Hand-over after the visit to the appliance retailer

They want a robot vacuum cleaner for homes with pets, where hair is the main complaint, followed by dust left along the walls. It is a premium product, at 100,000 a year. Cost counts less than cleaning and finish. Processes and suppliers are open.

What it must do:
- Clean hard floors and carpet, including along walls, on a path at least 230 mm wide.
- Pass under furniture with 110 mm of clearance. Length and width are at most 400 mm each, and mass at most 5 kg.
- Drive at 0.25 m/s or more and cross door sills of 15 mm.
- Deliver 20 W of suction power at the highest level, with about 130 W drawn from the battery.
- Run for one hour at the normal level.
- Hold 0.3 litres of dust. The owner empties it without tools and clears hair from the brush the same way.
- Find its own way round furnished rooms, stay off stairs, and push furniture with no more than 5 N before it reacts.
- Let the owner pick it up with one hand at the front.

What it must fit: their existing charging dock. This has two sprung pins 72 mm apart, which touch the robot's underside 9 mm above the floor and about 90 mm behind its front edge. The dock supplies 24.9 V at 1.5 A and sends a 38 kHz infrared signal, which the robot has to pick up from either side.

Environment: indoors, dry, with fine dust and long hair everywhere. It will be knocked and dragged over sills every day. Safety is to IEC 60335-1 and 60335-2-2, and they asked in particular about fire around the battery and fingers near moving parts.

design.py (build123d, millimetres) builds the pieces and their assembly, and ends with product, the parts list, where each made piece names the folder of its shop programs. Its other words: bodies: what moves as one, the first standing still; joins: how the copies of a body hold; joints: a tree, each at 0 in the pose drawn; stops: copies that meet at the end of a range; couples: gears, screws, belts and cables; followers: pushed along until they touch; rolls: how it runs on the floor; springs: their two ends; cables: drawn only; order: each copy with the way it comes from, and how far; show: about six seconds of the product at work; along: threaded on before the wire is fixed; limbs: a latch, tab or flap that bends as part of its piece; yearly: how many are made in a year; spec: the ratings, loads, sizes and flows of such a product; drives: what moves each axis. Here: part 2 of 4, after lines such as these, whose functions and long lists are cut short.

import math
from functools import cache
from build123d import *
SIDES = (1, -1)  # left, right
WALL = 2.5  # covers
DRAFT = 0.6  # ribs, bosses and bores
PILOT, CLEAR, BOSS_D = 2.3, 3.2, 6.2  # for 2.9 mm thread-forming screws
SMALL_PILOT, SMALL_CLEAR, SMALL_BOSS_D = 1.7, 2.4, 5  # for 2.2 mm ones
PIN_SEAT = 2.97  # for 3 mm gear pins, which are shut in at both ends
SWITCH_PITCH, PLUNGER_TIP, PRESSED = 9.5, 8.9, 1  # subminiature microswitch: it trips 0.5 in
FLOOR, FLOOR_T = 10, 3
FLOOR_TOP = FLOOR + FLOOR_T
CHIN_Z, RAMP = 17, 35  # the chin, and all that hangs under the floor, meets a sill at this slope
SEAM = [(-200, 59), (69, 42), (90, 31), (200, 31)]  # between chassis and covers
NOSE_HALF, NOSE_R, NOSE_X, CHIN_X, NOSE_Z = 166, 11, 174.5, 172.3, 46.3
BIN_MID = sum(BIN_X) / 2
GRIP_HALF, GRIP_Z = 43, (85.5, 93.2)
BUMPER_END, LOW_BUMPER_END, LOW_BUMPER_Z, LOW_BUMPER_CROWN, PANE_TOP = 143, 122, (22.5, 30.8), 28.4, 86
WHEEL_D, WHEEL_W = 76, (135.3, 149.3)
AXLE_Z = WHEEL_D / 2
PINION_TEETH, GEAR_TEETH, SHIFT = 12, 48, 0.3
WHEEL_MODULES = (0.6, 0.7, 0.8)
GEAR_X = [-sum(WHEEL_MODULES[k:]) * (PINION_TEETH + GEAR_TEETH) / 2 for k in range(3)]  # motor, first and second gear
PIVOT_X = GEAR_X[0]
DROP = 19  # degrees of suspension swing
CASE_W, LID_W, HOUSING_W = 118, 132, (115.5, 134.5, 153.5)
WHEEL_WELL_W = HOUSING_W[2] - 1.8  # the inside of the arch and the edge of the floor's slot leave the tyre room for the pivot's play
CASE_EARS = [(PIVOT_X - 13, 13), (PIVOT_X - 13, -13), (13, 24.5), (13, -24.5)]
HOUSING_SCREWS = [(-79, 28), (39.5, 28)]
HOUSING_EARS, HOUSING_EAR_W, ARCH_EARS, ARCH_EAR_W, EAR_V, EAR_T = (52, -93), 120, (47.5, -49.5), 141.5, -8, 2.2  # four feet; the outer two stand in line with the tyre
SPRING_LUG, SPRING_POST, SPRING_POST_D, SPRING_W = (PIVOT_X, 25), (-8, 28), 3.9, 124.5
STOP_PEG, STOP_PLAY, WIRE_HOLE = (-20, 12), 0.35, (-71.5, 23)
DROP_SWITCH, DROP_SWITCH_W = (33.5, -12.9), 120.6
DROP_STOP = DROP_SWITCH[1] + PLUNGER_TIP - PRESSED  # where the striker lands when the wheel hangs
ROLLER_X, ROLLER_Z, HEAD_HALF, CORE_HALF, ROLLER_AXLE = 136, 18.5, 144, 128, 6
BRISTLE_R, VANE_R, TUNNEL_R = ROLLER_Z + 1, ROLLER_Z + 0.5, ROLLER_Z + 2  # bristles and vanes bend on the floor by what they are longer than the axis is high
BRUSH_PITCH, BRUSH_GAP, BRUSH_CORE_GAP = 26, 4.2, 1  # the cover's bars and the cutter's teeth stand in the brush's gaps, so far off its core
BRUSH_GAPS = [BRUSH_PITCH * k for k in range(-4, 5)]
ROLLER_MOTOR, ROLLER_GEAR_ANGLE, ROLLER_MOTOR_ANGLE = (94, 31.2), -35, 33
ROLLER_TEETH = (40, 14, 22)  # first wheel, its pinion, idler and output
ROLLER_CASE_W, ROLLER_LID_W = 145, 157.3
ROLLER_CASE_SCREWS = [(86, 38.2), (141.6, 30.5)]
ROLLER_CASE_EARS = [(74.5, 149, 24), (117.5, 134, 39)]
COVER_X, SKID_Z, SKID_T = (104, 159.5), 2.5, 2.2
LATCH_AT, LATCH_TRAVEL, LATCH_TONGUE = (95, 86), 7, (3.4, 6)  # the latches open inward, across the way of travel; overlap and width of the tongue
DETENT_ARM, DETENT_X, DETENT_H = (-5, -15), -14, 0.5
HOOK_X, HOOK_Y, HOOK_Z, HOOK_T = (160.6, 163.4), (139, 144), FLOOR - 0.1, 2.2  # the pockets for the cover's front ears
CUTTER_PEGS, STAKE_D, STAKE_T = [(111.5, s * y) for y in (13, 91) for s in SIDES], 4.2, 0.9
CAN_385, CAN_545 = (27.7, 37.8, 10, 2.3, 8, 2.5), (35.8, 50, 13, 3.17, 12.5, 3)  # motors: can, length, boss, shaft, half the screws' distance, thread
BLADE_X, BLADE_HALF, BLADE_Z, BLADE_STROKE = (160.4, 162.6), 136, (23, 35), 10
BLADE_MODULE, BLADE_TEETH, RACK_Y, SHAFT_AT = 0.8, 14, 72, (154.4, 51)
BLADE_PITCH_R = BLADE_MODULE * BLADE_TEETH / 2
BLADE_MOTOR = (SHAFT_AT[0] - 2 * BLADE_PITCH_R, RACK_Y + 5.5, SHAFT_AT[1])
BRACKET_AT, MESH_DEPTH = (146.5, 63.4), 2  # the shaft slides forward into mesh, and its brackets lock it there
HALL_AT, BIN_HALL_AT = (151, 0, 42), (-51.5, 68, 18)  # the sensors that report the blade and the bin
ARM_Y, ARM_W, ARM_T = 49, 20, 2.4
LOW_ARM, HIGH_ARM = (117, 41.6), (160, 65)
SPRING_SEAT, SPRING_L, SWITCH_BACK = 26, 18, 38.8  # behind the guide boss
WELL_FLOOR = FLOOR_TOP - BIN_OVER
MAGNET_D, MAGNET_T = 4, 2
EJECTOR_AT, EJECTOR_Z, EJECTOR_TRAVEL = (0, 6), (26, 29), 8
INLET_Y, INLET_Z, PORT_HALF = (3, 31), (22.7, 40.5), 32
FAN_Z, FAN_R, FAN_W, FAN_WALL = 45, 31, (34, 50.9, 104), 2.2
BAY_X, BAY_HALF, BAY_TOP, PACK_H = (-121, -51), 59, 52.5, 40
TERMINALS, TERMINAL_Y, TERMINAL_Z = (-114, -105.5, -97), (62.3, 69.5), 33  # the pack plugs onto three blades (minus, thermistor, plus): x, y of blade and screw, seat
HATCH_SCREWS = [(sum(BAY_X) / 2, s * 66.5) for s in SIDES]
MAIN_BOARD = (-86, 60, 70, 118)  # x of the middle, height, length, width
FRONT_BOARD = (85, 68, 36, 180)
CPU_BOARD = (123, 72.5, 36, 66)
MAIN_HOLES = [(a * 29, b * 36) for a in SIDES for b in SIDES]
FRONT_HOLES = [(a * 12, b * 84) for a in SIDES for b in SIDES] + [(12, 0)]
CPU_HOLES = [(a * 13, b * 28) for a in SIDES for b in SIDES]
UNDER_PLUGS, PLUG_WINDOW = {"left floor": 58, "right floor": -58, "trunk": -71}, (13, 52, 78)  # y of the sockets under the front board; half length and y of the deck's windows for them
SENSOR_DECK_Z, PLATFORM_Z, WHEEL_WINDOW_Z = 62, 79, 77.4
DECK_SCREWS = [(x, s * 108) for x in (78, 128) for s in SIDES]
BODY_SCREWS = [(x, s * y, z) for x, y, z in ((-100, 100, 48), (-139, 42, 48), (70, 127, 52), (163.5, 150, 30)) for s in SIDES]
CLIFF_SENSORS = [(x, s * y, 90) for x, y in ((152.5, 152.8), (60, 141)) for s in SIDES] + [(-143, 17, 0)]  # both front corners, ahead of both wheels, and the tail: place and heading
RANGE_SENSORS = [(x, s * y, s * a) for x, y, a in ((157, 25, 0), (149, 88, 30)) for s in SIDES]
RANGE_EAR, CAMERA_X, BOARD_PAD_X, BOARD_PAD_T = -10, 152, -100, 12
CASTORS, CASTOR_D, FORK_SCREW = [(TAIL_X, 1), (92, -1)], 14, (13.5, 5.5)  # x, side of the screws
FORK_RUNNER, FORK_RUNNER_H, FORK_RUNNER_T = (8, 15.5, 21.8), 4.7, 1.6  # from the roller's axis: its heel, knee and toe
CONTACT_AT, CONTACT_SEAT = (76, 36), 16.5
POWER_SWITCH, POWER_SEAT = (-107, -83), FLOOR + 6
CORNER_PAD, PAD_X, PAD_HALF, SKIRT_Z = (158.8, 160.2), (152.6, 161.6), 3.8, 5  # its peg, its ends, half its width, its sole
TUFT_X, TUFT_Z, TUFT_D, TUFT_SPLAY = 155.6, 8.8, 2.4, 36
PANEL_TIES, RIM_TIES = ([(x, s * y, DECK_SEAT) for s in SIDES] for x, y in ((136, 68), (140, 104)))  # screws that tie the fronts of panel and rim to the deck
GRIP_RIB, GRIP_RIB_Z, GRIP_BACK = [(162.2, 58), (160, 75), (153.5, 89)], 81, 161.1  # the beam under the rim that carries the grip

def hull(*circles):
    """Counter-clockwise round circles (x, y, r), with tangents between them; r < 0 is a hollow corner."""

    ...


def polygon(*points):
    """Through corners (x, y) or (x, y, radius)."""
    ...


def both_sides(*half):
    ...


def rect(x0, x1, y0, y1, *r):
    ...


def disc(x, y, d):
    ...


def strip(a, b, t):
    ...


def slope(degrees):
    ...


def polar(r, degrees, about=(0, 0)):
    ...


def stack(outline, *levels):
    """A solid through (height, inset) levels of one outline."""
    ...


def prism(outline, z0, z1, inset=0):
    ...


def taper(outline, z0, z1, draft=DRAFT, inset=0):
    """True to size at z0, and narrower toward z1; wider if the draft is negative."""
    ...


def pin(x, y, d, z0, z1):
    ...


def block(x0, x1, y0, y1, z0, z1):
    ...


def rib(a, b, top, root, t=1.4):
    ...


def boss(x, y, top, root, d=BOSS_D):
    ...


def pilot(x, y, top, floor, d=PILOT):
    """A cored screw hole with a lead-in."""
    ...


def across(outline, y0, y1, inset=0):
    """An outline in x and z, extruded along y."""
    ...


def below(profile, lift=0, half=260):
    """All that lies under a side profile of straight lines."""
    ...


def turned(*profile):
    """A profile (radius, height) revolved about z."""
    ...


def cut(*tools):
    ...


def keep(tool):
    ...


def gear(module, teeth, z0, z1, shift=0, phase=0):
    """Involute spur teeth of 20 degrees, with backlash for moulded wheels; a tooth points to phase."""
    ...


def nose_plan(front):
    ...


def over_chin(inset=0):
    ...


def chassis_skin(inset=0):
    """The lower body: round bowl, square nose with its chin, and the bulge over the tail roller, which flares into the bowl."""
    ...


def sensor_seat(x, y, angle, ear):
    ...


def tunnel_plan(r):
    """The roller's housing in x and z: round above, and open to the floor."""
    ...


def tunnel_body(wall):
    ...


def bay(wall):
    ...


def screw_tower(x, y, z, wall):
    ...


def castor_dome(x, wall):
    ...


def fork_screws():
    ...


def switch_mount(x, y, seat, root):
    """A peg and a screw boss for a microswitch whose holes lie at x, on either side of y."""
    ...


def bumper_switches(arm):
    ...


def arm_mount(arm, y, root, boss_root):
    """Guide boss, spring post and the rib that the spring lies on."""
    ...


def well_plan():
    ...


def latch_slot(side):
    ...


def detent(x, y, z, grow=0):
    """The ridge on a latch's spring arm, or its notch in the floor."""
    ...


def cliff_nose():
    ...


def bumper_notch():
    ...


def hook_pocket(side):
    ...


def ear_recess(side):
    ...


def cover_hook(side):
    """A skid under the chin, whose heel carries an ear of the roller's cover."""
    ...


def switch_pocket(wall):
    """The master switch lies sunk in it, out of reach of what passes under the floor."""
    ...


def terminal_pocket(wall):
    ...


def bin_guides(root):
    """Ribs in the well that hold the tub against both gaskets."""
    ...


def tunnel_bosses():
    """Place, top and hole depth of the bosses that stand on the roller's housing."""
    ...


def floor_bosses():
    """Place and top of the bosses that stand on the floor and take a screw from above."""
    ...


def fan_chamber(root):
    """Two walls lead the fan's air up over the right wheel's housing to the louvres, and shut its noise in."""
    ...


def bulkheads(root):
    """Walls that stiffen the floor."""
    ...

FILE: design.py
def make_chassis():
    root, (shaft_x, shaft_z) = WELL_FLOOR - 0.1, SHAFT_AT
    board = [(MAIN_BOARD[0] + x, y) for x, y in MAIN_HOLES]
    contacts = [(CONTACT_AT[0], s * CONTACT_AT[1]) for s in SIDES]
    with BuildPart() as skirts:  # the nose's sides reach lower than the floor
        add(taper(nose_plan(CHIN_X), FLOOR + 0.5, 4, 2, 20.5 * slope(2) + 0.05))
        cut(taper(nose_plan(CHIN_X), FLOOR + 1, 3, -1, 3))
        keep(across(polygon((58, FLOOR + 1), (97, SKIRT_Z), (PAD_X[0] - 0.4, SKIRT_Z), (PAD_X[0] - 0.2, FLOOR + 1)), -200, 200))
    with BuildPart() as on_tunnel:
        add([boss(x, y, z, 20) for x, y, z, _ in tunnel_bosses()] + [boss(*HALL_AT, 20, SMALL_BOSS_D)])
        for s in SIDES:
            add([rib((BRACKET_AT[0] + 2, s * BRACKET_AT[1]), (BLADE_X[0] - 1.6, s * BRACKET_AT[1]), shaft_z, 20, 2.6), rib((157, s * 133), (BLADE_X[0] - 0.4, s * 133), 36, FLOOR + 1)])
            add(arm_mount(LOW_ARM, s * ARM_Y, root, 20))
        add([rib((BLADE_MOTOR[0] - 5, BLADE_MOTOR[1] + d), (BLADE_MOTOR[0] + 5, BLADE_MOTOR[1] + d), BLADE_MOTOR[2] - 5, 20, 1.6) for d in (0.9, 14, 21)])
        add(rib((BLADE_MOTOR[0] - 2.5, BLADE_MOTOR[1] + 25.9), (BLADE_MOTOR[0] + 2.5, BLADE_MOTOR[1] + 25.9), BLADE_MOTOR[2] + 2, 20, 1.5))
    with BuildPart() as chassis:
        add(chassis_skin())
        cut(chassis_skin(FLOOR_T))
        keep(below(SEAM))
        cut(taper(well_plan(), WELL_FLOOR, FLOOR_TOP + 1, -DRAFT, 0.5))
        add([*skirts.solids(), *on_tunnel.solids(), tunnel_body(WALL), bay(WALL), terminal_pocket(2), switch_pocket(FLOOR_T), *map(cover_hook, SIDES), *[screw_tower(*p, 2) & over_chin(1) for p in BODY_SCREWS], *[castor_dome(x, 1.8) for x, _ in CASTORS]])
        well = taper(well_plan(), 64, root, -0.5, -1.8) - taper(well_plan(), 65, root - 1, 0.5)
        add(well - taper(rect(50, 70, INLET_Y[0] - 6.2, INLET_Y[1] + 6.2), 17.5, 70, -DRAFT) - taper(rect(BIN_MID - 34, BIN_MID + 34, -45, -25), FAN_Z - FAN_R - 0.2, 70, -DRAFT))
        add(bin_guides(root))
        add([boss(x, y, z, root) for x, y, z in floor_bosses()] + [boss(x, y, 19.8, root) for x, y in HATCH_SCREWS + fork_screws()] + [boss(x, y, CONTACT_SEAT, root, SMALL_BOSS_D) for x, y in contacts] + [boss(*BIN_HALL_AT, root, SMALL_BOSS_D)] + [boss(x, y, MAIN_BOARD[1], BAY_TOP + 1) for x, y in board])
        add([tool for x, y, z in bumper_switches(LOW_ARM) for tool in switch_mount(x, y, z, root)])
        for s in SIDES:  # the blade's guides
            add([rib((BLADE_X[1] + 1.1, s * 132.4), (BLADE_X[1] + 1.1, s * (BLADE_HALF + 1.7)), 36, FLOOR_TOP), rib((159, s * (BLADE_HALF + 1.3)), (BLADE_X[1] + 1.1, s * (BLADE_HALF + 1.3)), 36, FLOOR_TOP - 0.2)])
            cut(block(BLADE_X[0] - 0.3, BLADE_X[1] + 0.1, 0, s * (BLADE_HALF + 0.25), FLOOR_TOP, FLOOR_TOP + 3))  # the carrier's lower stop
        add([rib((x + 3, y), (CHIN_X, y), z, root, 7) & chassis_skin(1) for x, y, z in BODY_SCREWS if x > 150])  # tie the front screw wells to the wall
        add(bulkheads(root) + fan_chamber(root) + [rib((x, 3 - BAY_HALF), (x, BAY_HALF - 3), MAIN_BOARD[1] + 1.2, BAY_TOP + 1) for x in (BAY_X[0] - 1.1, BAY_X[1] + 1.1)])  # the main board's tray
        cut(tunnel_body(0), bay(0), terminal_pocket(0), switch_pocket(0), *map(hook_pocket, SIDES), *map(ear_recess, SIDES), *[screw_tower(*p, 0) for p in BODY_SCREWS], *[castor_dome(x, 0) for x, _ in CASTORS])
        add([across(tunnel_plan(TUNNEL_R + 1), HEAD_HALF - 5.7, HEAD_HALF - 4.2) & block(ROLLER_X - 12, ROLLER_X + 12, 0, 200, ROLLER_Z + TUNNEL_R - 3, 60)])  # keeps the roller's left block in place
        add([taper(disc(x, y, 5.4), BAY_TOP + 0.5, BAY_TOP - 0.6, 10) for x, y in board])  # keep the board's screws off the pack
        cut(taper(bumper_notch(), LOW_BUMPER_CROWN - 0.3, 40, -DRAFT), *[pin(x, y, STAKE_D + 0.9, FLOOR - 1, FLOOR + STAKE_T + 0.3) for x, y in CUTTER_PEGS])
        cut(taper(rect(110, 131, -PORT_HALF, PORT_HALF), 22, 50, -DRAFT), taper(rect(BLADE_X[0] - 0.3, BLADE_X[1] + 1.9, -131.5, 131.5), FLOOR - 1, FLOOR_TOP + 4, -DRAFT))  # suction port, blade slot
        cut(prism(rect(92, 147.6, -ROLLER_LID_W - 2.2, -ROLLER_CASE_W + 0.3, 2), FLOOR - 0.5, FLOOR_TOP + 0.5))
        for s in SIDES:
            cut(prism(polygon((-60, s * 117.5, 2), (36, s * 117.5, 2), (36, s * 134.7, 1), (40, s * 134.7, 1), (40, s * WHEEL_WELL_W, 3), (-42.2, s * WHEEL_WELL_W, 3), (-42.2, s * 134.7, 1), (-60, s * 134.7, 2)), FLOOR - 1, FLOOR_TOP + 3))  # wheel
            cut(prism(latch_slot(s), FLOOR - 1, FLOOR_TOP + 1), *[detent(LATCH_AT[0] + DETENT_X, s * (LATCH_AT[1] - shift), FLOOR, 0.05) for shift in (0, LATCH_TRAVEL)])
            cut(across(hull((shaft_x, shaft_z, 1.6), (shaft_x - MESH_DEPTH, shaft_z, 1.6)), s * BRACKET_AT[1] - 3, s * BRACKET_AT[1] + 3), pin(CORNER_PAD[0], s * CORNER_PAD[1], 3, FLOOR - 1, FLOOR_TOP + 1))
            cut(block(CONTACT_AT[0] + 4, CONTACT_AT[0] + 22, s * CONTACT_AT[1] - 5.3, s * CONTACT_AT[1] + 5.3, FLOOR - 1, FLOOR_TOP + 1))
        cut(*[Pos(x, y) * Rot(0, 0, a) * prism(cliff_nose(), FLOOR - 1, FLOOR_TOP + 1, -0.1) for x, y, a in CLIFF_SENSORS])
        cut(block(POWER_SWITCH[0] - 9.7, POWER_SWITCH[0] + 9.7, POWER_SWITCH[1] - 6.5, POWER_SWITCH[1] + 6.5, POWER_SEAT - 1, POWER_SEAT + FLOOR_T + 1))
        cut(*[block(x - 3.5, x + 3.5, TERMINAL_Y[0] - 0.8, TERMINAL_Y[0] + 0.8, TERMINAL_Z - 3, TERMINAL_Z + 1) for x in TERMINALS], *[prism(rect(-114, -100, y - 1, y + 1, 0.9), FLOOR - 1, FLOOR_TOP + 1) for y in (79, 83.5, 88)])  # battery blades, sound slots
        cut(*[pin(x, y, CLEAR, z - 3, z + 1) for x, y, z in BODY_SCREWS], *[pilot(x, y, z, max(z - 24, FLOOR + 1.2)) for x, y, z in floor_bosses()], *[pilot(x, y, FLOOR, 18.4) for x, y in HATCH_SCREWS + fork_screws()])
        cut(*[pilot(x, y, z, z - depth) for x, y, z, depth in tunnel_bosses()], *[pilot(x, y, MAIN_BOARD[1], BAY_TOP + 0.55) for x, y in board], *[pilot(LOW_ARM[0], s * ARM_Y, LOW_ARM[1] + ARM_T + 0.2, 33.5) for s in SIDES])
        cut(*[pilot(x, y + SWITCH_PITCH / 2, z, z - 17, SMALL_PILOT) for x, y, z in bumper_switches(LOW_ARM)], *[pilot(x, y, CONTACT_SEAT, FLOOR - 0.1, SMALL_PILOT) for x, y in contacts], *[pilot(x, y, z, z - 6, SMALL_PILOT) for x, y, z in (HALL_AT, BIN_HALL_AT)])
    return chassis.part


def grip_plan():
    return rect(-GRIP_HALF + 0.05, GRIP_HALF - 0.05, GRIP_Z[0] + 0.02, GRIP_Z[1] - 0.02, 1.5)


def make_grip_pocket():
    """The finger recess under the rim's front; its z points forward."""
    (z0, z1), outline = GRIP_Z, grip_plan()
    with BuildPart() as pocket:
        add(taper(outline, 146.5, GRIP_BACK, 0.5))
        cut(taper(outline, 146, GRIP_BACK - 1.3, 0.5, 1.1), Plane.ZY * prism(polygon((140, z0 + 1.2), (147, z0 + 1.2), (153.4, z1 - 1.2), (153.4, 96), (140, 96)), -60, 60))
    return pocket.part


def ferrule(foot):
    """The corner tuft's barbed stem"""
    r, barb = TUFT_D / 2, TUFT_Z - 1.2
    return turned((0, foot), (r, foot), (r, barb - 0.1), (r + 0.3, barb), (r - 0.2, TUFT_Z), (0, TUFT_Z))


def make_corner_pad():
    """Its ramp lies just above the line of the cover's skids; it holds the corner tuft."""
    (x0, x1), depth = (x - CORNER_PAD[0] for x in PAD_X), FLOOR - SKIRT_Z
    side = polygon((x0 - 1, 0), (x0 - 1, -depth), (x1 - (depth - 0.5) / slope(RAMP), -depth), (x1, -0.5), (x1, 0))
    with BuildPart() as pad:
        add(across(side, -10, 10) & taper(rect(x0, x1, -PAD_HALF, PAD_HALF, 1), 0, -depth, 2))
        add(turned((0, 0), (1.5, 0), (1.5, FLOOR_T), (1.9, FLOOR_T + 0.1), (1.2, FLOOR_T + 2), (0, FLOOR_T + 2)))  # barbed peg
        cut(Pos(TUFT_X - CORNER_PAD[0], 0, -FLOOR) * ferrule(0))
    return pad.part


def make_castor_fork():
    """Its cheeks are ramps both ways, which lead a sill's edge low enough for the roller to climb it; a runner leads it past the screws' heads."""
    drop, reach, foot, sole, (heel, knee, toe) = FLOOR - CASTOR_D / 2, 10.2, 4.6, -8, FORK_RUNNER
    lead_z = sole + (reach - foot) * slope(RAMP)
    cheek = polygon((-reach, -1), (-reach, lead_z), (-foot, sole), (foot, sole), (reach, lead_z), (reach, -1))
    runner = polygon((0, 0), (0, -FORK_RUNNER_H), (knee, -FORK_RUNNER_H), (toe, (toe - knee) * slope(RAMP) - FORK_RUNNER_H), (toe, 0))
    with BuildPart() as fork:
        add(prism(both_sides((-reach, 8.8, 0.5), (FORK_SCREW[0] + 3.6, 8.8, 3)), -2, 0) + (across(cheek, -9, 9) & taper(rect(-12, 12, -8.7, 8.7), -1, -FLOOR, 1.5)))
        cut(taper(rect(-12, 7.6, -6.3, 6.3), 1, -FLOOR, -DRAFT), taper(rect(0, 12, -6.32, 6.32), -2, -FLOOR, -DRAFT))
        add(across(runner, -9, 9) & rib((heel, 0), (toe + 1, 0), -FLOOR, 0, FORK_RUNNER_T))
        cut(Pos(0, 0, -drop) * Rot(90, 0, 0) * pin(0, 0, 2.95, -10, 10), *[pin(FORK_SCREW[0], s * FORK_SCREW[1], CLEAR, -3, 1) for s in SIDES])
    return fork.part


def make_castor_roller():
    r = CASTOR_D / 2
    with BuildPart() as roller:
        add(turned((1.6, -6), (3, -6), (3.1, -1), (r - 2, -1), (r - 1.9, -5.7), (r - 0.25, -5.7, 0.8), (r, 0), (r - 0.25, 5.7, 0.8), (r - 1.9, 5.7), (r - 2, 1), (3.1, 1), (3, 6), (1.66, 6)))
    return roller.part


BATTERY_Z = FLOOR + 0.5


def make_battery_hatch():
    with BuildPart() as hatch:
        add(stack(rect(BAY_X[0] - 4, BAY_X[1] + 4, -72, 72, 6), (FLOOR, 0.05), (FLOOR - 0.5, 0), (FLOOR - 1, 0.05), (FLOOR - 2, 1.6)))
        for x, y in HATCH_SCREWS:  # runners carry a sill past the screws' heads
            add(across(polygon((x - 16, FLOOR - 1.5), (x - 4, FLOOR - 4.7), (x + 4, FLOOR - 4.7), (x + 16, FLOOR - 1.5)), -80, 80) & rib((x - 20, y * 0.92), (x + 20, y * 0.92), FLOOR - 5, FLOOR - 1))
        add([rib((x, -BAY_HALF + 1), (x, BAY_HALF - 1), BATTERY_Z, FLOOR - 1) for x in (BAY_X[0] + 5, sum(BAY_X) / 2, BAY_X[1] - 5)])
        cut(*[pin(x, y, CLEAR, FLOOR - 3, FLOOR + 1) for x, y in HATCH_SCREWS])
    return hatch.part


BATTERY_PAD, BATTERY_PAD_T, BOARD_PAD = (-25, 25, -45, 45, 3), 3, (-6, 6, -14, 14, 2)


def make_battery_pad():
    with BuildPart() as pad:
        add(prism(rect(*BATTERY_PAD), 0, BATTERY_PAD_T))
    return pad.part


def make_board_pad():
    with BuildPart() as pad:
        add(prism(rect(*BOARD_PAD), 0, BOARD_PAD_T))
    return pad.part


CONTACT_T, CONTACT_W, CONTACT_STEP, CONTACT_L, CONTACT_TAIL, CONTACT_DROP = 0.4, 10, 5, 21, 7, 7.5
CONTACT_BEND, CONTACT_EYE = 0.8, (-4.5, 1.6)  # inner radius; place and size of the wire's eye


def make_charging_contact():
    """A cranked strip: its tab is screwed down, and its pad stands just under the floor."""
    t, r, x, z = CONTACT_T, CONTACT_BEND, CONTACT_STEP, -CONTACT_DROP
    side = polygon((-CONTACT_TAIL, 0), (x, 0, r), (x, z, r + t), (CONTACT_L, z), (CONTACT_L, z + t), (x + t, z + t, r), (x + t, t, r + t), (-CONTACT_TAIL, t))
    with BuildPart() as contact:
        add(across(side, -CONTACT_W / 2, CONTACT_W / 2))
        cut(pin(0, 0, SMALL_CLEAR, -1, 1), pin(CONTACT_EYE[0], 0, CONTACT_EYE[1], -1, 1))
    return contact.part


def make_sensor_deck():
    z, root, (reach, near, far) = SENSOR_DECK_Z, SENSOR_DECK_Z - 0.5, PLUG_WINDOW
    plan = both_sides((66, 112, 3), (144, 112, 5), (157, 92, 4), (157, 62.5, 1), (165, 62.5, 1))
    boards = [(FRONT_BOARD[0] + x, y, FRONT_BOARD[1]) for x, y in FRONT_HOLES] + [(CPU_BOARD[0] + x, y, CPU_BOARD[1]) for x, y in CPU_HOLES]
    ears = [sensor_seat(*place, RANGE_EAR) for place in RANGE_SENSORS]
    guides = [(HIGH_ARM[0], s * ARM_Y) for s in SIDES]
    with BuildPart() as deck:
        add(prism(plan, z - WALL, z))
        add([boss(x, y, top, root, SMALL_BOSS_D) for x, y, top in boards] + [boss(x, y, z + 6, root, SMALL_BOSS_D) for x, y in ears] + [boss(CAMERA_X, s * 6.5, z + 7, root, SMALL_BOSS_D) for s in SIDES])
        add([tool for s in SIDES for tool in arm_mount(HIGH_ARM, s * ARM_Y, root, root)] + [tool for x, y, top in bumper_switches(HIGH_ARM) for tool in switch_mount(x, y, top, root)])
        add([boss(x, y, z - 4.5, z - 1) for x, y in guides] + [boss(x, y + SWITCH_PITCH / 2, z - 7.4, z - 1, SMALL_BOSS_D) for x, y, _ in bumper_switches(HIGH_ARM)])
        add([boss(x, y, top, root, 9.6) for x, y, top in PANEL_TIES + RIM_TIES])  # raised seats, so that the heads clear the blade's drive
        add([rib((x, -100), (x, 100), z - 8, z - 1, 1.6) for x in (68, 106)] + [rib((68, y), (106, y), z - 8, z - 1, 1.6) for y in (-far - 2, -20, 20, far + 2)])
        cut(*[pilot(x, y, top, z - 1, SMALL_PILOT) for x, y, top in boards], *[pilot(x, y, z + 6, z - 1, SMALL_PILOT) for x, y in ears], *[pilot(CAMERA_X, s * 6.5, z + 7, z - 1, SMALL_PILOT) for s in SIDES])
        cut(*[pilot(x, y, HIGH_ARM[1] + ARM_T + 0.2, z - 3.2) for x, y in guides], *[pilot(x, y + SWITCH_PITCH / 2, top, z - 6.2, SMALL_PILOT) for x, y, top in bumper_switches(HIGH_ARM)])
        cut(*[pin(x, y, CLEAR, z - 3, z + 1) for x, y in DECK_SCREWS], *[tool for x, y, top in PANEL_TIES + RIM_TIES for tool in (pin(x, y, CLEAR, z, top + 1), taper(disc(x, y, 6.2), top - WALL, z - 3, -DRAFT))])
        cut(*[prism(rect(FRONT_BOARD[0] - reach, FRONT_BOARD[0] + reach, s * near, s * far, 3), z - 3, z + 1) for s in SIDES])  # the plugs from the chassis go in from below
    return deck.part


# Wheel modules, drawn for the right side
def case_plan():
    return hull((0, 0, 23), (GEAR_X[1], 0, 17.8), (PIVOT_X, 0, 13), (GEAR_X[1], 0, 17.8))


def motor_screws(x, y, can=CAN_385, angle=90):
    return [polar(s * can[4], angle, (x, y)) for s in SIDES]


def striker():
    """Drawn with the wheel hanging, where it lies on the housing's stop and presses the switch."""
    w, v = CASE_W, DROP_STOP
    finger = taper(rect(18.4, 36, v, v + 2.2, 0.5), w + 2, w + 8.5) + prism(polygon((11, v - 7), (23, v), (36, v), (36, v + 2.4), (16.8, v + 5.6), (11, v)), w, w + 2)
    return finger.rotate(Axis((PIVOT_X, 0, 0), (0, 0, 1)), DROP)


def make_gear_case_right():
    w, top = CASE_W, LID_W
    with BuildPart() as case:
        add([taper(case_plan(), w + 2, top), prism(case_plan(), w, w + 2), pin(PIVOT_X, 0, 32, w, w + 2), taper(disc(PIVOT_X, 0, 32), w, w - 3)])
        add([prism(strip((PIVOT_X, 0), SPRING_LUG, 9), w, w + 2), pin(*SPRING_LUG, 9, w, w + 2), boss(*SPRING_LUG, top + 2, w + 1, SPRING_POST_D), striker()])
        for x, y in CASE_EARS:
            centre = (PIVOT_X if x < 0 else 0, 0)
            add([taper(disc(x, y, SMALL_BOSS_D), w, top - 4), taper(strip((x, y), polar(11.8 if x < 0 else 21.8, math.degrees(math.atan2(y, x - centre[0])), centre), 1.6), w, top - 4.2)])
        add(pin(*STOP_PEG, 4, w - 2.6, w))
        cut(taper(case_plan(), w + 2, top + 1, -DRAFT, 2), taper(disc(PIVOT_X, 0, CAN_385[0] + 0.3), w, w - 4, -DRAFT), pin(PIVOT_X, 0, 10.1, w - 1, w + 3))
        add([pin(x, 0, 6, w + 2, w + 2.4) for x in GEAR_X[1:]])
        cut(*[pin(x, y, 2.8, w - 1, w + 3) for x, y in motor_screws(PIVOT_X, 0)], *[pin(x, 0, PIN_SEAT, w - 1, w + 3) for x in GEAR_X[1:]], *[pilot(x, y, top - 4, w + 1.2, SMALL_PILOT) for x, y in CASE_EARS])
    return case.part


def make_gear_case_left():
    with BuildPart() as case:
        add(mirror(make_gear_case_right(), Plane.XY, mode=Mode.PRIVATE))
    return case.part


def make_gear_lid():
    """Laps over the case, and carries both bearings of the axle and the outer pivot."""
    w = LID_W
    with BuildPart() as lid:
        add([taper(case_plan(), w - 4, w + 2, DRAFT, -1.6), taper(disc(0, 0, 23.2), w + 1, w + 11.5), pin(PIVOT_X, 0, 8, w + 2, w + 5), pin(GEAR_X[2], 0, 5.6, w + 2, w + 3.2)])
        for x, y in CASE_EARS:
            centre = (PIVOT_X if x < 0 else 0, 0)
            add([pin(x, y, SMALL_BOSS_D + 0.4, w - 4, w - 2), prism(strip((x, y), polar(13.5 if x < 0 else 23.5, math.degrees(math.atan2(y, x - centre[0])), centre), 5), w - 4, w - 2)])
        cut(taper(case_plan(), w, w - 5, -DRAFT, -0.05), pin(0, 0, 18.92, w - 1, w + 5), pin(0, 0, 15.92, w + 6.5, w + 12), pin(0, 0, 14, w, w + 8), pin(PIVOT_X, 0, 4.4, w - 1, w + 3))
        cut(*[pin(x, y, SMALL_CLEAR, w - 5, w - 1) for x, y in CASE_EARS], *[pin(x, 0, 3.05, w - 1, w + 2.1) for x in GEAR_X[1:]])
    return lid.part


def make_motor_pinion(can=CAN_385):
    with BuildPart() as pinion:
        add(gear(WHEEL_MODULES[0], PINION_TEETH, 0, 5.6, SHIFT))
        cut(pin(0, 0, can[3] - 0.04, -1, 7))
    return pinion.part


def make_roller_pinion():
    return make_motor_pinion(CAN_545)


def web_pocket(inner, outer, z0, z1):
    return taper(disc(0, 0, 2 * outer), z0, z1, -DRAFT) - taper(disc(0, 0, 2 * inner), z0 - (z1 - z0) * 0.1, z1 + (z1 - z0) * 0.1)


def make_first_gear():
    m, n = WHEEL_MODULES[:2]
    with BuildPart() as wheel:
        add([gear(m, GEAR_TEETH, 0.4, 5.2, -SHIFT, 180 + 180 / GEAR_TEETH), gear(n, PINION_TEETH, 5.2, 10.8, SHIFT), pin(0, 0, 6, 0, 0.4), pin(0, 0, 5.6, 10.8, 11.3)])
        cut(web_pocket(3.6, 11.6, 3.2, -1), pin(0, 0, 3.15, -1, 12))
    return wheel.part


def make_second_gear():
    m, n = WHEEL_MODULES[1:]
    with BuildPart() as wheel:
        add([gear(n, PINION_TEETH, 0, 6.2, SHIFT), gear(m, GEAR_TEETH, 6.2, 10.6, -SHIFT, 180 + 180 / GEAR_TEETH), pin(0, 0, 6, 10.6, 11.3)])
        cut(web_pocket(3.6, 13.8, 8.2, 12), pin(0, 0, 3.15, -1, 12))
    return wheel.part


HUB_FACE = LID_W + 15.5  # under the wheel's screw


def axle_flats(grow=0):
    return rect(-3 - grow, 3 + grow, -3 - grow, 3 + grow)


def make_output_gear():
    """The last wheel of the train; its hollow shaft is the axle, with a square for the wheel."""
    m, w = WHEEL_MODULES[2], LID_W
    with BuildPart() as wheel:
        add([gear(m, GEAR_TEETH, CASE_W + 2.7, CASE_W + 8.2, -SHIFT, 180 + 180 / GEAR_TEETH), boss(0, 0, w, CASE_W + 8, 12.3)])
        add([taper(disc(0, 0, 10.09), w, w + 5), taper(disc(0, 0, 9.3), w + 5, w + 6.5, 3), taper(disc(0, 0, 8.09), w + 6.5, w + 11.5), taper(disc(0, 0, 7.8), w + 11.5, HUB_FACE - 0.4) & taper(axle_flats(), w + 11.5, HUB_FACE)])
        cut(web_pocket(6.2, 16, CASE_W + 6, CASE_W), taper(disc(0, 0, 5.6), w + 4, CASE_W, -1), pilot(0, 0, HUB_FACE - 0.4, w + 6.2))
    return wheel.part


TYRE_T, TYRE_KEYS, TYRE_GRIP = 5, 8, 0.7  # the tyre is stretched 2 % onto its hub


def make_wheel_hub():
    (w0, w1), r, seat = WHEEL_W, WHEEL_D / 2 - TYRE_T, LID_W + 11.5
    with BuildPart() as hub:
        add(turned((0, seat), (5.2, seat), (5.2, seat + 1), (13, seat + 1), (16, w1 - 2.2), (r - 2.2, w1 - 2.2), (r - 2.05, w0), (r - 0.05, w0), (r + 0.1, w1), (15, w1), (12, seat + 3), (6, seat + 3), (5.6, HUB_FACE), (0, HUB_FACE)))
        for k in range(TYRE_KEYS):  # keys for the tyre, and spokes
            add([Rot(0, 0, 360 * k / TYRE_KEYS) * tool for tool in (rib((r - 1, 0), (r + 1, 0), w0 + 0.01, w1 - 0.01, 1.6), rib((17, 0), (r - 1.5, 0), w0 + 4, w1 - 1.5, 1.2))])
        cut(pin(0, 0, 7.9, seat - 1, HUB_FACE + 1) & prism(axle_flats(0.05), seat - 2, HUB_FACE + 2))
    return hub.part


def make_tyre():
    (w0, w1), r = WHEEL_W, WHEEL_D / 2
    with BuildPart() as tyre:
        add(turned((r - TYRE_T - TYRE_GRIP - 0.15, w0), (r, w0, 1.2), (r, w1, 1.2), (r - TYRE_T - TYRE_GRIP, w1)))
        cut(*[Rot(0, 0, 360 * k / TYRE_KEYS) * block(r - TYRE_T - 2, r - TYRE_T + 1.2, -0.95, 0.95, w0 - 1, w1 + 1) for k in range(TYRE_KEYS)])
        for k in range(24):  # staggered tread
            cut(Rot(0, 0, 15 * k + 3.75) * block(r - 1.5, r + 1, -1.6, 1.6, w0 - 1, w0 + 6.5), Rot(0, 0, 15 * k + 11.25) * block(r - 1.5, r + 1, -1.6, 1.6, w1 - 6.5, w1 + 1))
    return tyre.part


HOUSING_FOOT = FLOOR_TOP + 0.3 - AXLE_Z


def housing_plan():
    return polygon((PIVOT_X - 9, HOUSING_FOOT), (46.4, HOUSING_FOOT), (46.4, 34.6, 5), (PIVOT_X - 23.6, 34.6, 5), (PIVOT_X - 23.6, -9, 12))


def stop_slot():
    """The peg on the gear case runs in it, and carries the robot on its upper end."""
    arm = Vector(STOP_PEG) - Vector(PIVOT_X, 0)
    ends = [polar(arm.length, math.degrees(math.atan2(arm.Y, arm.X) - STOP_PLAY / arm.length) - DROP * f, (PIVOT_X, 0)) for f in (0, 0.5, 1)]
    return Solid.extrude(Face(Edge.make_three_point_arc(*ends).offset_2d(2 + STOP_PLAY, closed=True)).translate((0, 0, HOUSING_W[0] - 1)), (0, 0, 4))


def module_foot(x, reach, w0, w1):
    way = math.copysign(1, x)
    return taper(rect(*sorted((x - way * reach, x + way * 4.2)), EAR_V - 0.02, EAR_V + EAR_T + 0.02), w0, w1, 0.5)


def foot_hole(x):
    """Closed, so that it sets the wheel's track and toe."""
    return Plane.XZ * pin(x, HOUSING_EAR_W, CLEAR, -EAR_V - 60, -EAR_V + 1)


def make_wheel_housing_right():
    w0, w1, _ = HOUSING_W
    with BuildPart() as housing:
        add(taper(housing_plan(), w0, w1))
        cut(taper(housing_plan(), w1 + 1, w0 + 2, DRAFT, 2), taper(rect(PIVOT_X + 1, 38, HOUSING_FOOT - 5, HOUSING_FOOT + 3), w0 + 2, w1 + 1, -DRAFT))
        add([boss(x, y, w1, w0 + 1) for x, y in HOUSING_SCREWS] + [boss(*SPRING_POST, w1 - 0.5, w0 + 1, SPRING_POST_D), rib(SPRING_POST, polar(9, 10, SPRING_POST), SPRING_W - 1, w0 + 1, 1.8)] + [tool.rotate(Axis((*DROP_SWITCH, 0), (0, 0, 1)), 90) for tool in switch_mount(*DROP_SWITCH, DROP_SWITCH_W, w0 + 1)])
        add([boss(DROP_SWITCH[0] - SWITCH_PITCH / 2, DROP_SWITCH[1], w0 - 1.9, w0 + 1, SMALL_BOSS_D), block(31, 45, DROP_STOP - 2, DROP_STOP, w0 + 1, DROP_SWITCH_W - 0.3)])  # the switch's boss, the striker's stop
        add([module_foot(x, 7.4, w0, HOUSING_EAR_W + 4) for x in HOUSING_EARS])
        cut(*map(foot_hole, HOUSING_EARS))
        cut(pin(PIVOT_X, 0, 32.4, w0 - 1, w0 + 3), stop_slot(), pin(*WIRE_HOLE, 4, w0 - 1, w0 + 3), *[pilot(x, y, w1, w0 + 1.5) for x, y in HOUSING_SCREWS], pilot(DROP_SWITCH[0] - SWITCH_PITCH / 2, DROP_SWITCH[1], DROP_SWITCH_W, w0 - 2, SMALL_PILOT))
    return housing.part


def arch_plan():
    r = WHEEL_D / 2 + 3.6
    return hull((0, 0, r), (-4.4, -40, r + 0.5))


def make_wheel_arch_right():
    _, w1, w2 = HOUSING_W
    with BuildPart() as arch:
        add([prism(housing_plan(), w1, w1 + 2), stack(arch_plan(), (w1, 0), (w2 - 2, 0.2), (w2, 1.6)), *[module_foot(x, 9, w1 + 1, ARCH_EAR_W + 4) for x in ARCH_EARS]])
        cut(*[Plane.XZ * prism(hull((x, ARCH_EAR_W, CLEAR / 2), (x, ARCH_EAR_W + 9, CLEAR / 2 + 0.1)), -EAR_V - 3, -EAR_V + 1) for x in ARCH_EARS])
        cut(taper(arch_plan(), w1 - 1, WHEEL_WELL_W, DRAFT, 1.9), taper(rect(-99, 99, -99, HOUSING_FOOT + 1.2), w1 - 1, w2 + 1, -DRAFT, -0.05))
        cut(taper(rect(-50, -38, HOUSING_FOOT, HOUSING_FOOT + 4.5, 1), WHEEL_WELL_W - 0.2, w2 + 1, -5))  # the rear corner clears the chassis' bowl
        cut(pin(PIVOT_X, 0, 8.3, w1 - 1, w1 + 3), *[pin(x, y, CLEAR, w1 - 1, w1 + 3) for x, y in HOUSING_SCREWS])
    return arch.part


def make_wheel_housing_left():
    with BuildPart() as housing:
        add(mirror(make_wheel_housing_right(), Plane.XY, mode=Mode.PRIVATE))
    return housing.part

def make_wheel_arch_left():
    with BuildPart() as arch:
        add(mirror(make_wheel_arch_right(), Plane.XY, mode=Mode.PRIVATE))
    return arch.part


def coil(outer, wire, length):
    with BuildPart() as spring:
        add(pin(0, 0, outer, 0, length))
        cut(pin(0, 0, outer - 2 * wire, -1, length + 1))
    return spring.part


WHEEL_SPRING = (8, 1.1, math.dist(SPRING_LUG, SPRING_POST) + SPRING_POST_D)  # outer diameter, wire, fitted length: the hooks lie round the far sides of the posts
BUMPER_SPRING = (5.5, 0.4, SPRING_L)
CATCH_SPRING = (4, 0.4, 9)
EJECTOR_SPRING = (10, 0.8, EJECTOR_Z[0] - WELL_FLOOR)


def make_wheel_spring():
    return coil(*WHEEL_SPRING)


def make_bumper_spring():
    return coil(*BUMPER_SPRING)


def make_ejector_spring():
    return coil(*EJECTOR_SPRING)


def make_catch_spring():
    return coil(*CATCH_SPRING)


# Roller brush, drawn along z
CORE_R, CORE_AF, STRIP_FOOT = 12, 11, 8.6


def core_section():
    points = []
    for k in range(6):  # six dovetail slots: vanes and bristle strips take turns
        turn = lambda r, v: tuple(Vector(r, v).rotate(Axis.Z, 60 * k))[:2]
        points += [turn(CORE_R - 0.1, -1.1), turn(STRIP_FOOT, -2.1), turn(STRIP_FOOT, 2.1), turn(CORE_R - 0.1, 1.1), *[polar(CORE_R, 60 * k + a) for a in (17, 30, 43)]]
    return points


def hexagon(flats):
    return [polar(flats / math.sqrt(3), 30 + 60 * k) for k in range(6)]


def vane_section():
    return [(STRIP_FOOT, -2.1), (CORE_R - 0.1, -1.1), (15.5, -0.2), (VANE_R - 0.1, 1.8), (VANE_R - 0.6, 2.7), (15.2, 1.2), (CORE_R - 0.1, 1.1), (STRIP_FOOT, 2.1)]


def make_roller_core():
    with BuildPart() as core:
        add(prism(polygon(*core_section()), -CORE_HALF, CORE_HALF))
        cut(prism(polygon(*hexagon(CORE_AF)), -CORE_HALF - 1, CORE_HALF + 1))
    return core.part


def brush_gaps():
    return [block(CORE_R, BRISTLE_R + 1, -4, 4, z - BRUSH_GAP / 2, z + BRUSH_GAP / 2) for z in BRUSH_GAPS]


def make_roller_vane():
    with BuildPart() as vane:
        add(prism(polygon(*vane_section()), -CORE_HALF, CORE_HALF))
        cut(*brush_gaps())
    return vane.part


def make_bristle_strip():
    with BuildPart() as bristles:
        add(prism(polygon((STRIP_FOOT, -2.05), (CORE_R, -1.03), (CORE_R, 1.03), (STRIP_FOOT, 2.05)), -CORE_HALF, CORE_HALF))
        add(block(CORE_R, BRISTLE_R, -0.9, 0.9, -CORE_HALF, CORE_HALF))
        cut(*brush_gaps())
    return bristles.part


def make_roller_cap():
    """Plugs into the core, keeps the strips in, carries the bearing and ends in the driving tongue."""
    z = CORE_HALF
    with BuildPart() as cap:
        add([taper(polygon(*hexagon(CORE_AF + 0.06)), z, z - 10), pin(0, 0, 30, z, z + 2), pin(0, 0, 8, z + 2, z + 3), pin(0, 0, 6.02, z + 3, z + 8), taper(disc(0, 0, 5.9), z + 8, z + 10.4)])
        add(taper(disc(0, 0, 5.8), z + 10.4, HEAD_HALF - 0.5) & taper(rect(-1.25, 1.25, -4, 4), z + 10, HEAD_HALF))
        cut(taper(disc(0, 0, 7.6), z - 11, z - 6), pin(0, 0, ROLLER_AXLE - 0.05, z - 7, z - 0.5), taper(disc(0, 0, 2.6), z - 1, z + 8.5))
    return cap.part


def make_roller_axle():
    with BuildPart() as axle:  # ties the two caps together, and keeps the roller straight
        add(pin(0, 0, ROLLER_AXLE, 1 - CORE_HALF, CORE_HALF - 1))
    return axle.part


def make_bearing_block():
    """Closes the end of the roller's housing against hair."""
    z, r = CORE_HALF + 2.5, TUNNEL_R - 0.15
    outline = lambda inset=0, z=0: (Face(disc(0, 0, 2 * r)(inset, z)) + Face(rect(-r + 0.01, r - 0.01, -20, 0)(inset, z)) & Face(rect(-30, 30, FLOOR - ROLLER_Z, 30)(inset, z))).face().outer_wire()
    with BuildPart() as end:
        add(taper(outline, z, z + 7.6))
        cut(taper(outline, z + 8, z + 2, DRAFT, 1.8))
        add(taper(disc(0, 0, 16.8), z + 1, z + 7.4))
        cut(stack(disc(0, 0, 12.97), (z, -0.05), (z + 2.6, 0), (z + 5.5, 0)), pin(0, 0, 10.6, z, z + 9))
    return end.part


ROLLER_GEAR = polar(WHEEL_MODULES[0] * (PINION_TEETH + ROLLER_TEETH[0]) / 2, ROLLER_GEAR_ANGLE, ROLLER_MOTOR)
ROLLER_MOTOR_SCREWS = motor_screws(*ROLLER_MOTOR, CAN_545, ROLLER_MOTOR_ANGLE)


def roller_idler():
    wheel, pinion, idler = ROLLER_TEETH
    a, b = BLADE_MODULE * (pinion + idler) / 2, BLADE_MODULE * idler
    line = Vector(ROLLER_X, ROLLER_Z) - Vector(ROLLER_GEAR)
    return polar(a, math.degrees(math.atan2(line.Y, line.X) + math.acos((a * a + line.length**2 - b * b) / (2 * a * line.length))), ROLLER_GEAR)


def roller_case_plan():
    return hull((*ROLLER_MOTOR, 9.5), (*ROLLER_MOTOR_SCREWS[1], 5.2), (*ROLLER_GEAR, 14.9), (ROLLER_X, ROLLER_Z, 12.1), (*roller_idler(), 12.1), (*ROLLER_MOTOR_SCREWS[0], 5.2))


HUB_BEARING, STUB_BEARING = (12, 21, 5), (4, 9, 4)  # 6801 and 684 carry the drive socket: bore, outside, width
STUB_BEARING_W = ROLLER_LID_W - 0.3 - STUB_BEARING[2]


def hub_bearing_seat():
    return pin(ROLLER_X, ROLLER_Z, HUB_BEARING[1] - 0.08, ROLLER_CASE_W - 0.5, ROLLER_CASE_W + HUB_BEARING[2])


def make_roller_gear_case():
    """Shut by its lid and the hub's shielded bearing, and greased for life."""
    w, top, (ear_x, ear_w, ear_z), (lug_x, lug_w, lug_z) = ROLLER_CASE_W, ROLLER_LID_W, *ROLLER_CASE_EARS
    pins = [ROLLER_GEAR, roller_idler()]
    with BuildPart() as case:
        add([taper(roller_case_plan(), w, top, 1), prism(hull((ROLLER_X, ROLLER_Z, TUNNEL_R + WALL), (ROLLER_X - 0.5, 5, TUNNEL_R + WALL)), w, w + 2) & block(100, 160, FLOOR_TOP + 0.2, 60, 140, 150)])
        add((taper(disc(ROLLER_X, ROLLER_Z, 2 * (TUNNEL_R + WALL)), w, HEAD_HALF - 5) - taper(disc(ROLLER_X, ROLLER_Z, 2 * TUNNEL_R - 2), w, HEAD_HALF - 6, -DRAFT)) & taper(rect(100, 170, FLOOR_TOP + 0.2, 60), w, 130))  # hood over the coupling
        add([taper(disc(x, y, SMALL_BOSS_D), w, top) for x, y in ROLLER_CASE_SCREWS] + [taper(rect(ear_x - 4, ear_x + 6, ear_z - 0.02, ear_z + 2.22), w, ear_w + 4, 0.5), taper(rect(lug_x - 3.6, lug_x + 3.6, lug_z - 0.08, lug_z + 2.28), w + 2, lug_w - 4, 0.5)])
        cut(taper(roller_case_plan(), w + 2, top + 1, -1, 1.95), pin(*ROLLER_MOTOR, CAN_545[2] + 0.1, w - 1, w + 3), *[pin(x, y, CLEAR, w - 1, w + 3) for x, y in ROLLER_MOTOR_SCREWS])
        add(taper(disc(ROLLER_X, ROLLER_Z, 24), w + 1, w + HUB_BEARING[2] + 1.4, 1))
        cut(hub_bearing_seat(), pin(ROLLER_X, ROLLER_Z, HUB_BEARING[1] - 2.4, w, w + 8))
        add([pin(x, y, 6, w + 2, w + 2.3) for x, y in pins])
        add(pin(*pins[1], 5.4, w - 1.3, w))  # shuts the idler's pin in; the motor covers the other
        add(rib(*[polar(r, heading(*pins), pins[1]) for r in (2, 7.5)], top - 4.75, w + 1, 1.6))  # keeps the idler off the first wheel
        cut(*[pin(x, y, PIN_SEAT, w - 0.1, w + 3) for x, y in pins], *[pilot(x, y, top, w + 2, SMALL_PILOT) for x, y in ROLLER_CASE_SCREWS])
        cut(Plane.XZ * prism(hull((ear_x, ear_w, CLEAR / 2), (ear_x, ear_w + 9, CLEAR / 2 + 0.1)), -ear_z - 3, -ear_z + 1), Plane.XZ * prism(hull((lug_x, lug_w, CLEAR / 2), (lug_x, lug_w - 9, CLEAR / 2 + 0.1)), -lug_z - 3, -lug_z + 1))
    return case.part


def make_roller_gear_lid():
    w = ROLLER_LID_W
    with BuildPart() as lid:
        add([prism(roller_case_plan(), w, w + 1.7, 0.1), *[pin(x, y, SMALL_BOSS_D + 0.4, w, w + 1.7) for x, y in ROLLER_CASE_SCREWS], *[pin(x, y, 5.4, w + 1.7, w + 2.9) for x, y in (ROLLER_GEAR, roller_idler())]])
        cut(*[pin(x, y, SMALL_CLEAR, w - 1, w + 3) for x, y in ROLLER_CASE_SCREWS], *[pin(x, y, 3.05, w - 1, w + 1.8) for x, y in (ROLLER_GEAR, roller_idler())])
        add([pin(ROLLER_X, ROLLER_Z, 5.4, w - 0.3, w), stack(disc(ROLLER_X, ROLLER_Z, STUB_BEARING[0] + 0.04), (STUB_BEARING_W, 0.3), (STUB_BEARING_W + 0.4, 0), (w - 0.3, 0))])
    return lid.part


def heading(a, b):
    return math.degrees(math.atan2(b[1] - a[1], b[0] - a[0]))


def meshed(driver, driver_teeth, driver_phase, at, teeth):
    """The phase at which a wheel's gap meets its driver's tooth."""
    line = heading(driver, at)
    return line + 180 + 180 / teeth + (line - driver_phase) * driver_teeth / teeth


def roller_phases():
    wheel, pinion, idler = ROLLER_TEETH
    out = (ROLLER_X, ROLLER_Z)
    second = meshed(ROLLER_GEAR, pinion, 0, roller_idler(), idler)
    return meshed(ROLLER_MOTOR, PINION_TEETH, ROLLER_MOTOR_ANGLE - 90, ROLLER_GEAR, wheel), second, meshed(roller_idler(), idler, second, out, idler)


def make_roller_gear():
    wheel, pinion, _ = ROLLER_TEETH
    with BuildPart() as double:
        add([gear(WHEEL_MODULES[0], wheel, 0.4, 4.4, -SHIFT, roller_phases()[0]), gear(BLADE_MODULE, pinion, 4.4, 9.7), pin(0, 0, 6, 0, 0.4)])
        cut(web_pocket(3.6, 9.4, 2.4, -1), pin(0, 0, 3.15, -1, 12))
    return double.part


def make_roller_idler():
    with BuildPart() as idler:
        add(gear(BLADE_MODULE, ROLLER_TEETH[2], 0, 4.2, 0, roller_phases()[1]))
        cut(web_pocket(3.3, 6.2, 2, -1), pin(0, 0, 3.15, -1, 12))
    return idler.part


def make_drive_socket():
    """The last wheel, on a ball bearing at each end; the slot in its hub takes the roller's tongue from below."""
    w, (bore, _, width) = ROLLER_LID_W, HUB_BEARING
    shoulder = ROLLER_CASE_W + width
    with BuildPart() as socket:
        add([gear(BLADE_MODULE, ROLLER_TEETH[2], w - 4.7, w - 0.3, 0, roller_phases()[2]), taper(disc(0, 0, bore + 2.2), shoulder, w - 4.7, -3)])
        add([taper(disc(0, 0, bore + 0.09), shoulder, ROLLER_CASE_W), taper(disc(0, 0, bore - 0.15), ROLLER_CASE_W, HEAD_HALF - 5.2, 0.5)])
        cut(taper(rect(-1.35, 1.35, -8, 8), HEAD_HALF, HEAD_HALF - 6, -DRAFT))
        cut(pin(0, 0, STUB_BEARING[1] - 0.06, STUB_BEARING_W, w), taper(disc(0, 0, 7.6), STUB_BEARING_W + 0.1, HEAD_HALF + 2, 1))
    return socket.part


CUTTER_T, CUTTER_TOOTH, CUTTER_BEVEL, CUTTER_LAND, CUTTER_HOLE = 0.5, 2, 25, 0.25, 2.5
CUTTER_X = (108.6, 114.6, round(ROLLER_X - math.sqrt((CORE_R + BRUSH_CORE_GAP) ** 2 - (ROLLER_Z - FLOOR) ** 2), 1))  # back, roots and tips of its teeth
CUTTER_HALF, COVER_UNDER = BRUSH_GAPS[-1] + 4, FLOOR - WALL
SEAL_X, SEAL_HALF = (110.5, 117), 140


def round_roller(r, y0, y1):
    return across(disc(ROLLER_X, ROLLER_Z, 2 * r), y0, y1)


def cover_ear(side):
    side_view = polygon((ROLLER_X + TUNNEL_R - 0.5, FLOOR - 1), (COVER_X[1], FLOOR - 1), (COVER_X[1], FLOOR), (HOOK_X[1] - 0.3, FLOOR), (HOOK_X[1] - 0.3, FLOOR + HOOK_T), (ROLLER_X + TUNNEL_R - 0.5, FLOOR + HOOK_T))
    return across(side_view, *sorted((side * (HOOK_Y[0] + 0.3), side * (HOOK_Y[1] - 0.9))))


def make_roller_cover(staked=True):
    """Six skids part its mouth into five intake zones, tie its front bar to its back, and carry it over a sill."""
    (x0, x1), under, peg, (overlap, tongue) = COVER_X, COVER_UNDER, CUTTER_HOLE - 0.1, LATCH_TONGUE
    run, back = (under - SKID_Z) / slope(RAMP), SEAL_X[1] + 0.5
    skid = polygon((back, under + 1.5), (back, under), (back + run, SKID_Z), (x1 - 0.5 - run, SKID_Z), (x1 - 0.5, under), (x1 - 0.5, under + 1.5))
    with BuildPart() as cover:
        add(taper(rect(x0, x1, -HEAD_HALF, HEAD_HALF + 2, 1), FLOOR, under, 1.5))
        cut(across(polygon((x1 + 1, under + 1.9), (x1 + 1, under - 0.2), (x1 - 2, under - 0.2)), -150, 150), round_roller(BRISTLE_R + 0.7, -CORE_HALF - 2.3, CORE_HALF + 2.3))
        add([across(skid, -150, 150) & rib((x0, y), (x1, y), SKID_Z, FLOOR, SKID_T) - round_roller(CORE_R + BRUSH_CORE_GAP, y - 2, y + 2) for y in BRUSH_GAPS[1::2]])
        add([across(skid, -150, 150) & rib((x0, y), (x1, y), SKID_Z, FLOOR, SKID_T) for y in (-CORE_HALF - 4.5, CORE_HALF + 4.5)])
        add([rib(*[(ROLLER_X - TUNNEL_R + 0.85, s * (y + d)) for d in (4, BRUSH_PITCH - 4)], FLOOR + 2, FLOOR - 1, 1.3) for s in SIDES for y in BRUSH_GAPS[-3:-1]])  # keep the ears in their hooks
        add(list(map(cover_ear, SIDES)))
        cut(prism(polygon(*cutter_outline()), FLOOR - CUTTER_T, FLOOR + 1, -0.2))
        cut(*[prism(rect(x0 - 1, x0 + overlap + 0.4, y - tongue / 2 - 0.5, y + tongue / 2 + 0.5), under - 1, FLOOR + 1) for y in (LATCH_AT[1] - LATCH_TRAVEL, LATCH_TRAVEL - LATCH_AT[1])])  # pass the open latches
        add([pin(x, y, peg, FLOOR - 1, FLOOR) for x, y in CUTTER_PEGS])
        add([pin(x, y, STAKE_D, FLOOR, FLOOR + STAKE_T) if staked else boss(x, y, FLOOR + STAKE_T * (STAKE_D / peg) ** 2, FLOOR, peg - 0.06) for x, y in CUTTER_PEGS])
    return cover.part


def seal_section():
    """In x and z: a foot that is stuck under the cover, and a lip that trails on the floor."""
    (x0, x1), z = SEAL_X, COVER_UNDER
    return [(x0, z), (x0, z - 1), (x1 - 1.8, z - 1), (x1 - 5.4, 0), (x1 - 4.3, 0), (x1, z - 0.6), (x1, z)]


def make_rear_seal():
    with BuildPart() as seal:
        add(prism(polygon(*seal_section()), -SEAL_HALF, SEAL_HALF))
    return seal.part


def cutter_outline():
    (back, root, tip), half = CUTTER_X, CUTTER_TOOTH / 2
    teeth = [p for y in BRUSH_GAPS for p in ((root, y - half - 0.5), (tip, y - half), (tip, y + half), (root, y + half + 0.5))]
    return [(x, y, 0.5) for x, y in ((back, -CUTTER_HALF), (root, -CUTTER_HALF), *teeth, (root, CUTTER_HALF), (back, CUTTER_HALF))]


def make_hair_cutter():
    tip = CUTTER_X[2]
    with BuildPart() as comb:  # its teeth stand in the brush's gaps and rake out the hair that winds there; a land keeps them blunt to a finger
        add(prism(polygon(*cutter_outline()), 0, CUTTER_T))
        cut(across(polygon((tip + 1, CUTTER_LAND - slope(CUTTER_BEVEL)), (tip + 1, CUTTER_LAND + 1), (tip - 1 / slope(CUTTER_BEVEL), CUTTER_LAND + 1)), -CUTTER_HALF - 1, CUTTER_HALF + 1))
        cut(*[pin(x, y, CUTTER_HOLE, -1, 1) for x, y in CUTTER_PEGS])
    return comb.part


def make_cover_latch():
    """Slides along the cover's rear edge; the ridge on its spring arm clicks into the floor at each end."""
    reach, under, (overlap, tongue), (root, tip) = COVER_X[0] - LATCH_AT[0], -WALL, LATCH_TONGUE, DETENT_ARM
    with BuildPart() as latch:
        add([taper(rect(tip, reach - 0.3, -10, 10, 1.5), under, 0), stack(disc(0, 0, 9), (under, 0), (under - 3, 2))])
        add(across(polygon((reach - 6, under), (reach - 2.5, under - 2), (reach + overlap - 2.2, under - 2), (reach + overlap, under - 0.5), (reach + overlap, under)), -tongue / 2, tongue / 2))
        add([pin(0, 0, 5.9, 0, FLOOR_T + 0.6), prism(hull((0, -3, 3), (0, 3, 3)), 0, FLOOR_T - 0.2)])
        add([across(polygon((tip + 2, under), (tip + 5, under - 1.5), (reach - 5, under - 1.5), (reach - 2, under)), y - 0.7, y + 0.7) for y in (-7.5, 7.5)])  # finger ribs
        cut(*[block(tip - 1, root, s * 1.5, s * 2.7, under - 1, 1) for s in SIDES], block(tip - 1, root, -2, 2, under - 1, -1.4))
        add(detent(DETENT_X, 0, 0) & block(tip, root, -1.5, 1.5, -1, 1))
        cut(pilot(0, 0, FLOOR_T + 0.6, under - 1.8))
    return latch.part


# Edge blade
RACK_BACK, RACK_TOP = BLADE_X[1] + 0.6, 63


def rack_outline():
    """In x and z, with the blade raised; a gap faces the shaft."""
    x, pitch, flank = SHAFT_AT[0] + BLADE_PITCH_R, math.pi * BLADE_MODULE, slope(20)
    half = lambda depth: pitch / 4 - 0.06 + depth * flank
    teeth = [p for k in range(-1, 5) for z in [SHAFT_AT[1] + (k + 0.5) * pitch] for p in ((x + 1, z - half(1)), (x - 0.8, z - half(-0.8)), (x - 0.8, z + half(-0.8)), (x + 1, z + half(1)))]
    return polygon((x + 1, BLADE_Z[1] - 1), *teeth, (RACK_BACK, teeth[-1][1]), (RACK_BACK, BLADE_Z[1] + 2), (BLADE_X[1], BLADE_Z[1] - 1))


LIP_PEGS, LIP_T, LIP_HALF, LIP_Z = range(-120, 121, 48), 1.5, 131, (BLADE_STROKE, 29.2)
LIP_PEG_Z, LIP_PEG_D = BLADE_Z[0] + 2.1, 3


def make_blade_carrier():
    (x0, x1), (z0, z1) = BLADE_X, BLADE_Z
    with BuildPart() as carrier:
        add([block(x0, x1, -BLADE_HALF, BLADE_HALF, z0, z1), block(x0, x1, -5, 5, z1, HALL_AT[2] + 5)])
        for s in SIDES:  # racks, and the posts that stop under the shaft's brackets
            add([across(rack_outline(), *sorted((s * (RACK_Y - 3.5), s * (RACK_Y + 4.1)))), block(x0 + 0.8, x1, *sorted((s * (BRACKET_AT[1] - 2.5), s * RACK_Y)), z1, SHAFT_AT[1])])
            add(block(x0 - 1.2, x1 - 0.4, *sorted((s * (RACK_Y + 4.1), s * (RACK_Y + 5.4))), SHAFT_AT[1] - 4, RACK_TOP))  # keeps the pinion on its shaft
        add([Plane.YZ * pin(y, LIP_PEG_Z, LIP_PEG_D, x1, x1 + LIP_T) for y in LIP_PEGS])
        cut(Plane.YZ * pin(0, HALL_AT[2] + 1.5, MAGNET_D + 0.1, x0 - 1, x1 + 1))
    return carrier.part


def make_blade_lip():
    with BuildPart() as lip:
        add(prism(rect(-LIP_HALF, LIP_HALF, *LIP_Z, 1), 0, LIP_T))
        cut(*[pin(y, LIP_PEG_Z, LIP_PEG_D, -1, 3) for y in LIP_PEGS])
    return lip.part


SHAFT_D, SHAFT_FLAT, SHAFT_HALF, FLAT_L = 3, 2.5, RACK_Y + 4, 9.3


def make_blade_pinion():
    with BuildPart() as pinion:  # its D bore fits the cross shaft and the gear motor alike
        add([gear(BLADE_MODULE, BLADE_TEETH, -3.5, 3.5), pin(0, 0, 6, 3.5, 5.3)])
        cut(pin(0, 0, SHAFT_D - 0.04, -4, 6) & block(-2, 2, -2, SHAFT_FLAT - SHAFT_D / 2 - 0.02, -5, 7))
    return pinion.part


def make_cross_shaft():
    with BuildPart() as shaft:
        add(pin(0, 0, SHAFT_D, -SHAFT_HALF, SHAFT_HALF))
        cut(*[block(-2, 2, SHAFT_FLAT - SHAFT_D / 2, 2, *sorted((s * (SHAFT_HALF - FLAT_L), s * (SHAFT_HALF + 1)))) for s in SIDES])
    return shaft.part


def make_shaft_bracket():
    reach, back = SHAFT_AT[0] - BRACKET_AT[0], RACK_BACK + 0.25 - BRACKET_AT[0]
    with BuildPart() as bracket:
        add([prism(rect(-3.3, back + 2, -3.1, 3.1, 1), 0, 2), taper(rect(reach - 3.6, reach + 3.6, -3.1, 3.1), 2, 3.6, 30)])
        add(prism(rect(back, back + 3, -10, 10, 0.8), -1.8, 2))  # backs the rack against the pinion's push
        cut(pin(0, 0, CLEAR, -1, 3), Pos(reach, 0, 0) * Rot(90, 0, 0) * pin(0, 0, 3.2, -5, 5))
    return bracket.part


def make_motor_clamp():
    """Holds the blade's gear motor down; the origin lies on the motor's axis, between the screws."""
    with BuildPart() as clamp:
        add([taper(rect(-8.1, 8.1, -10.6, 15), -1, 7, 1), prism(rect(-15, 15, -4, 4, 3), -1, 1)])
        cut(taper(rect(-6.15, 6.15, -9.15, 20), -2, 5, 1), taper(rect(-3, 3, -12, 0), -2, 3, 1), *[pin(s * 11.5, 0, CLEAR, -2, 2) for s in SIDES])
    return clamp.part
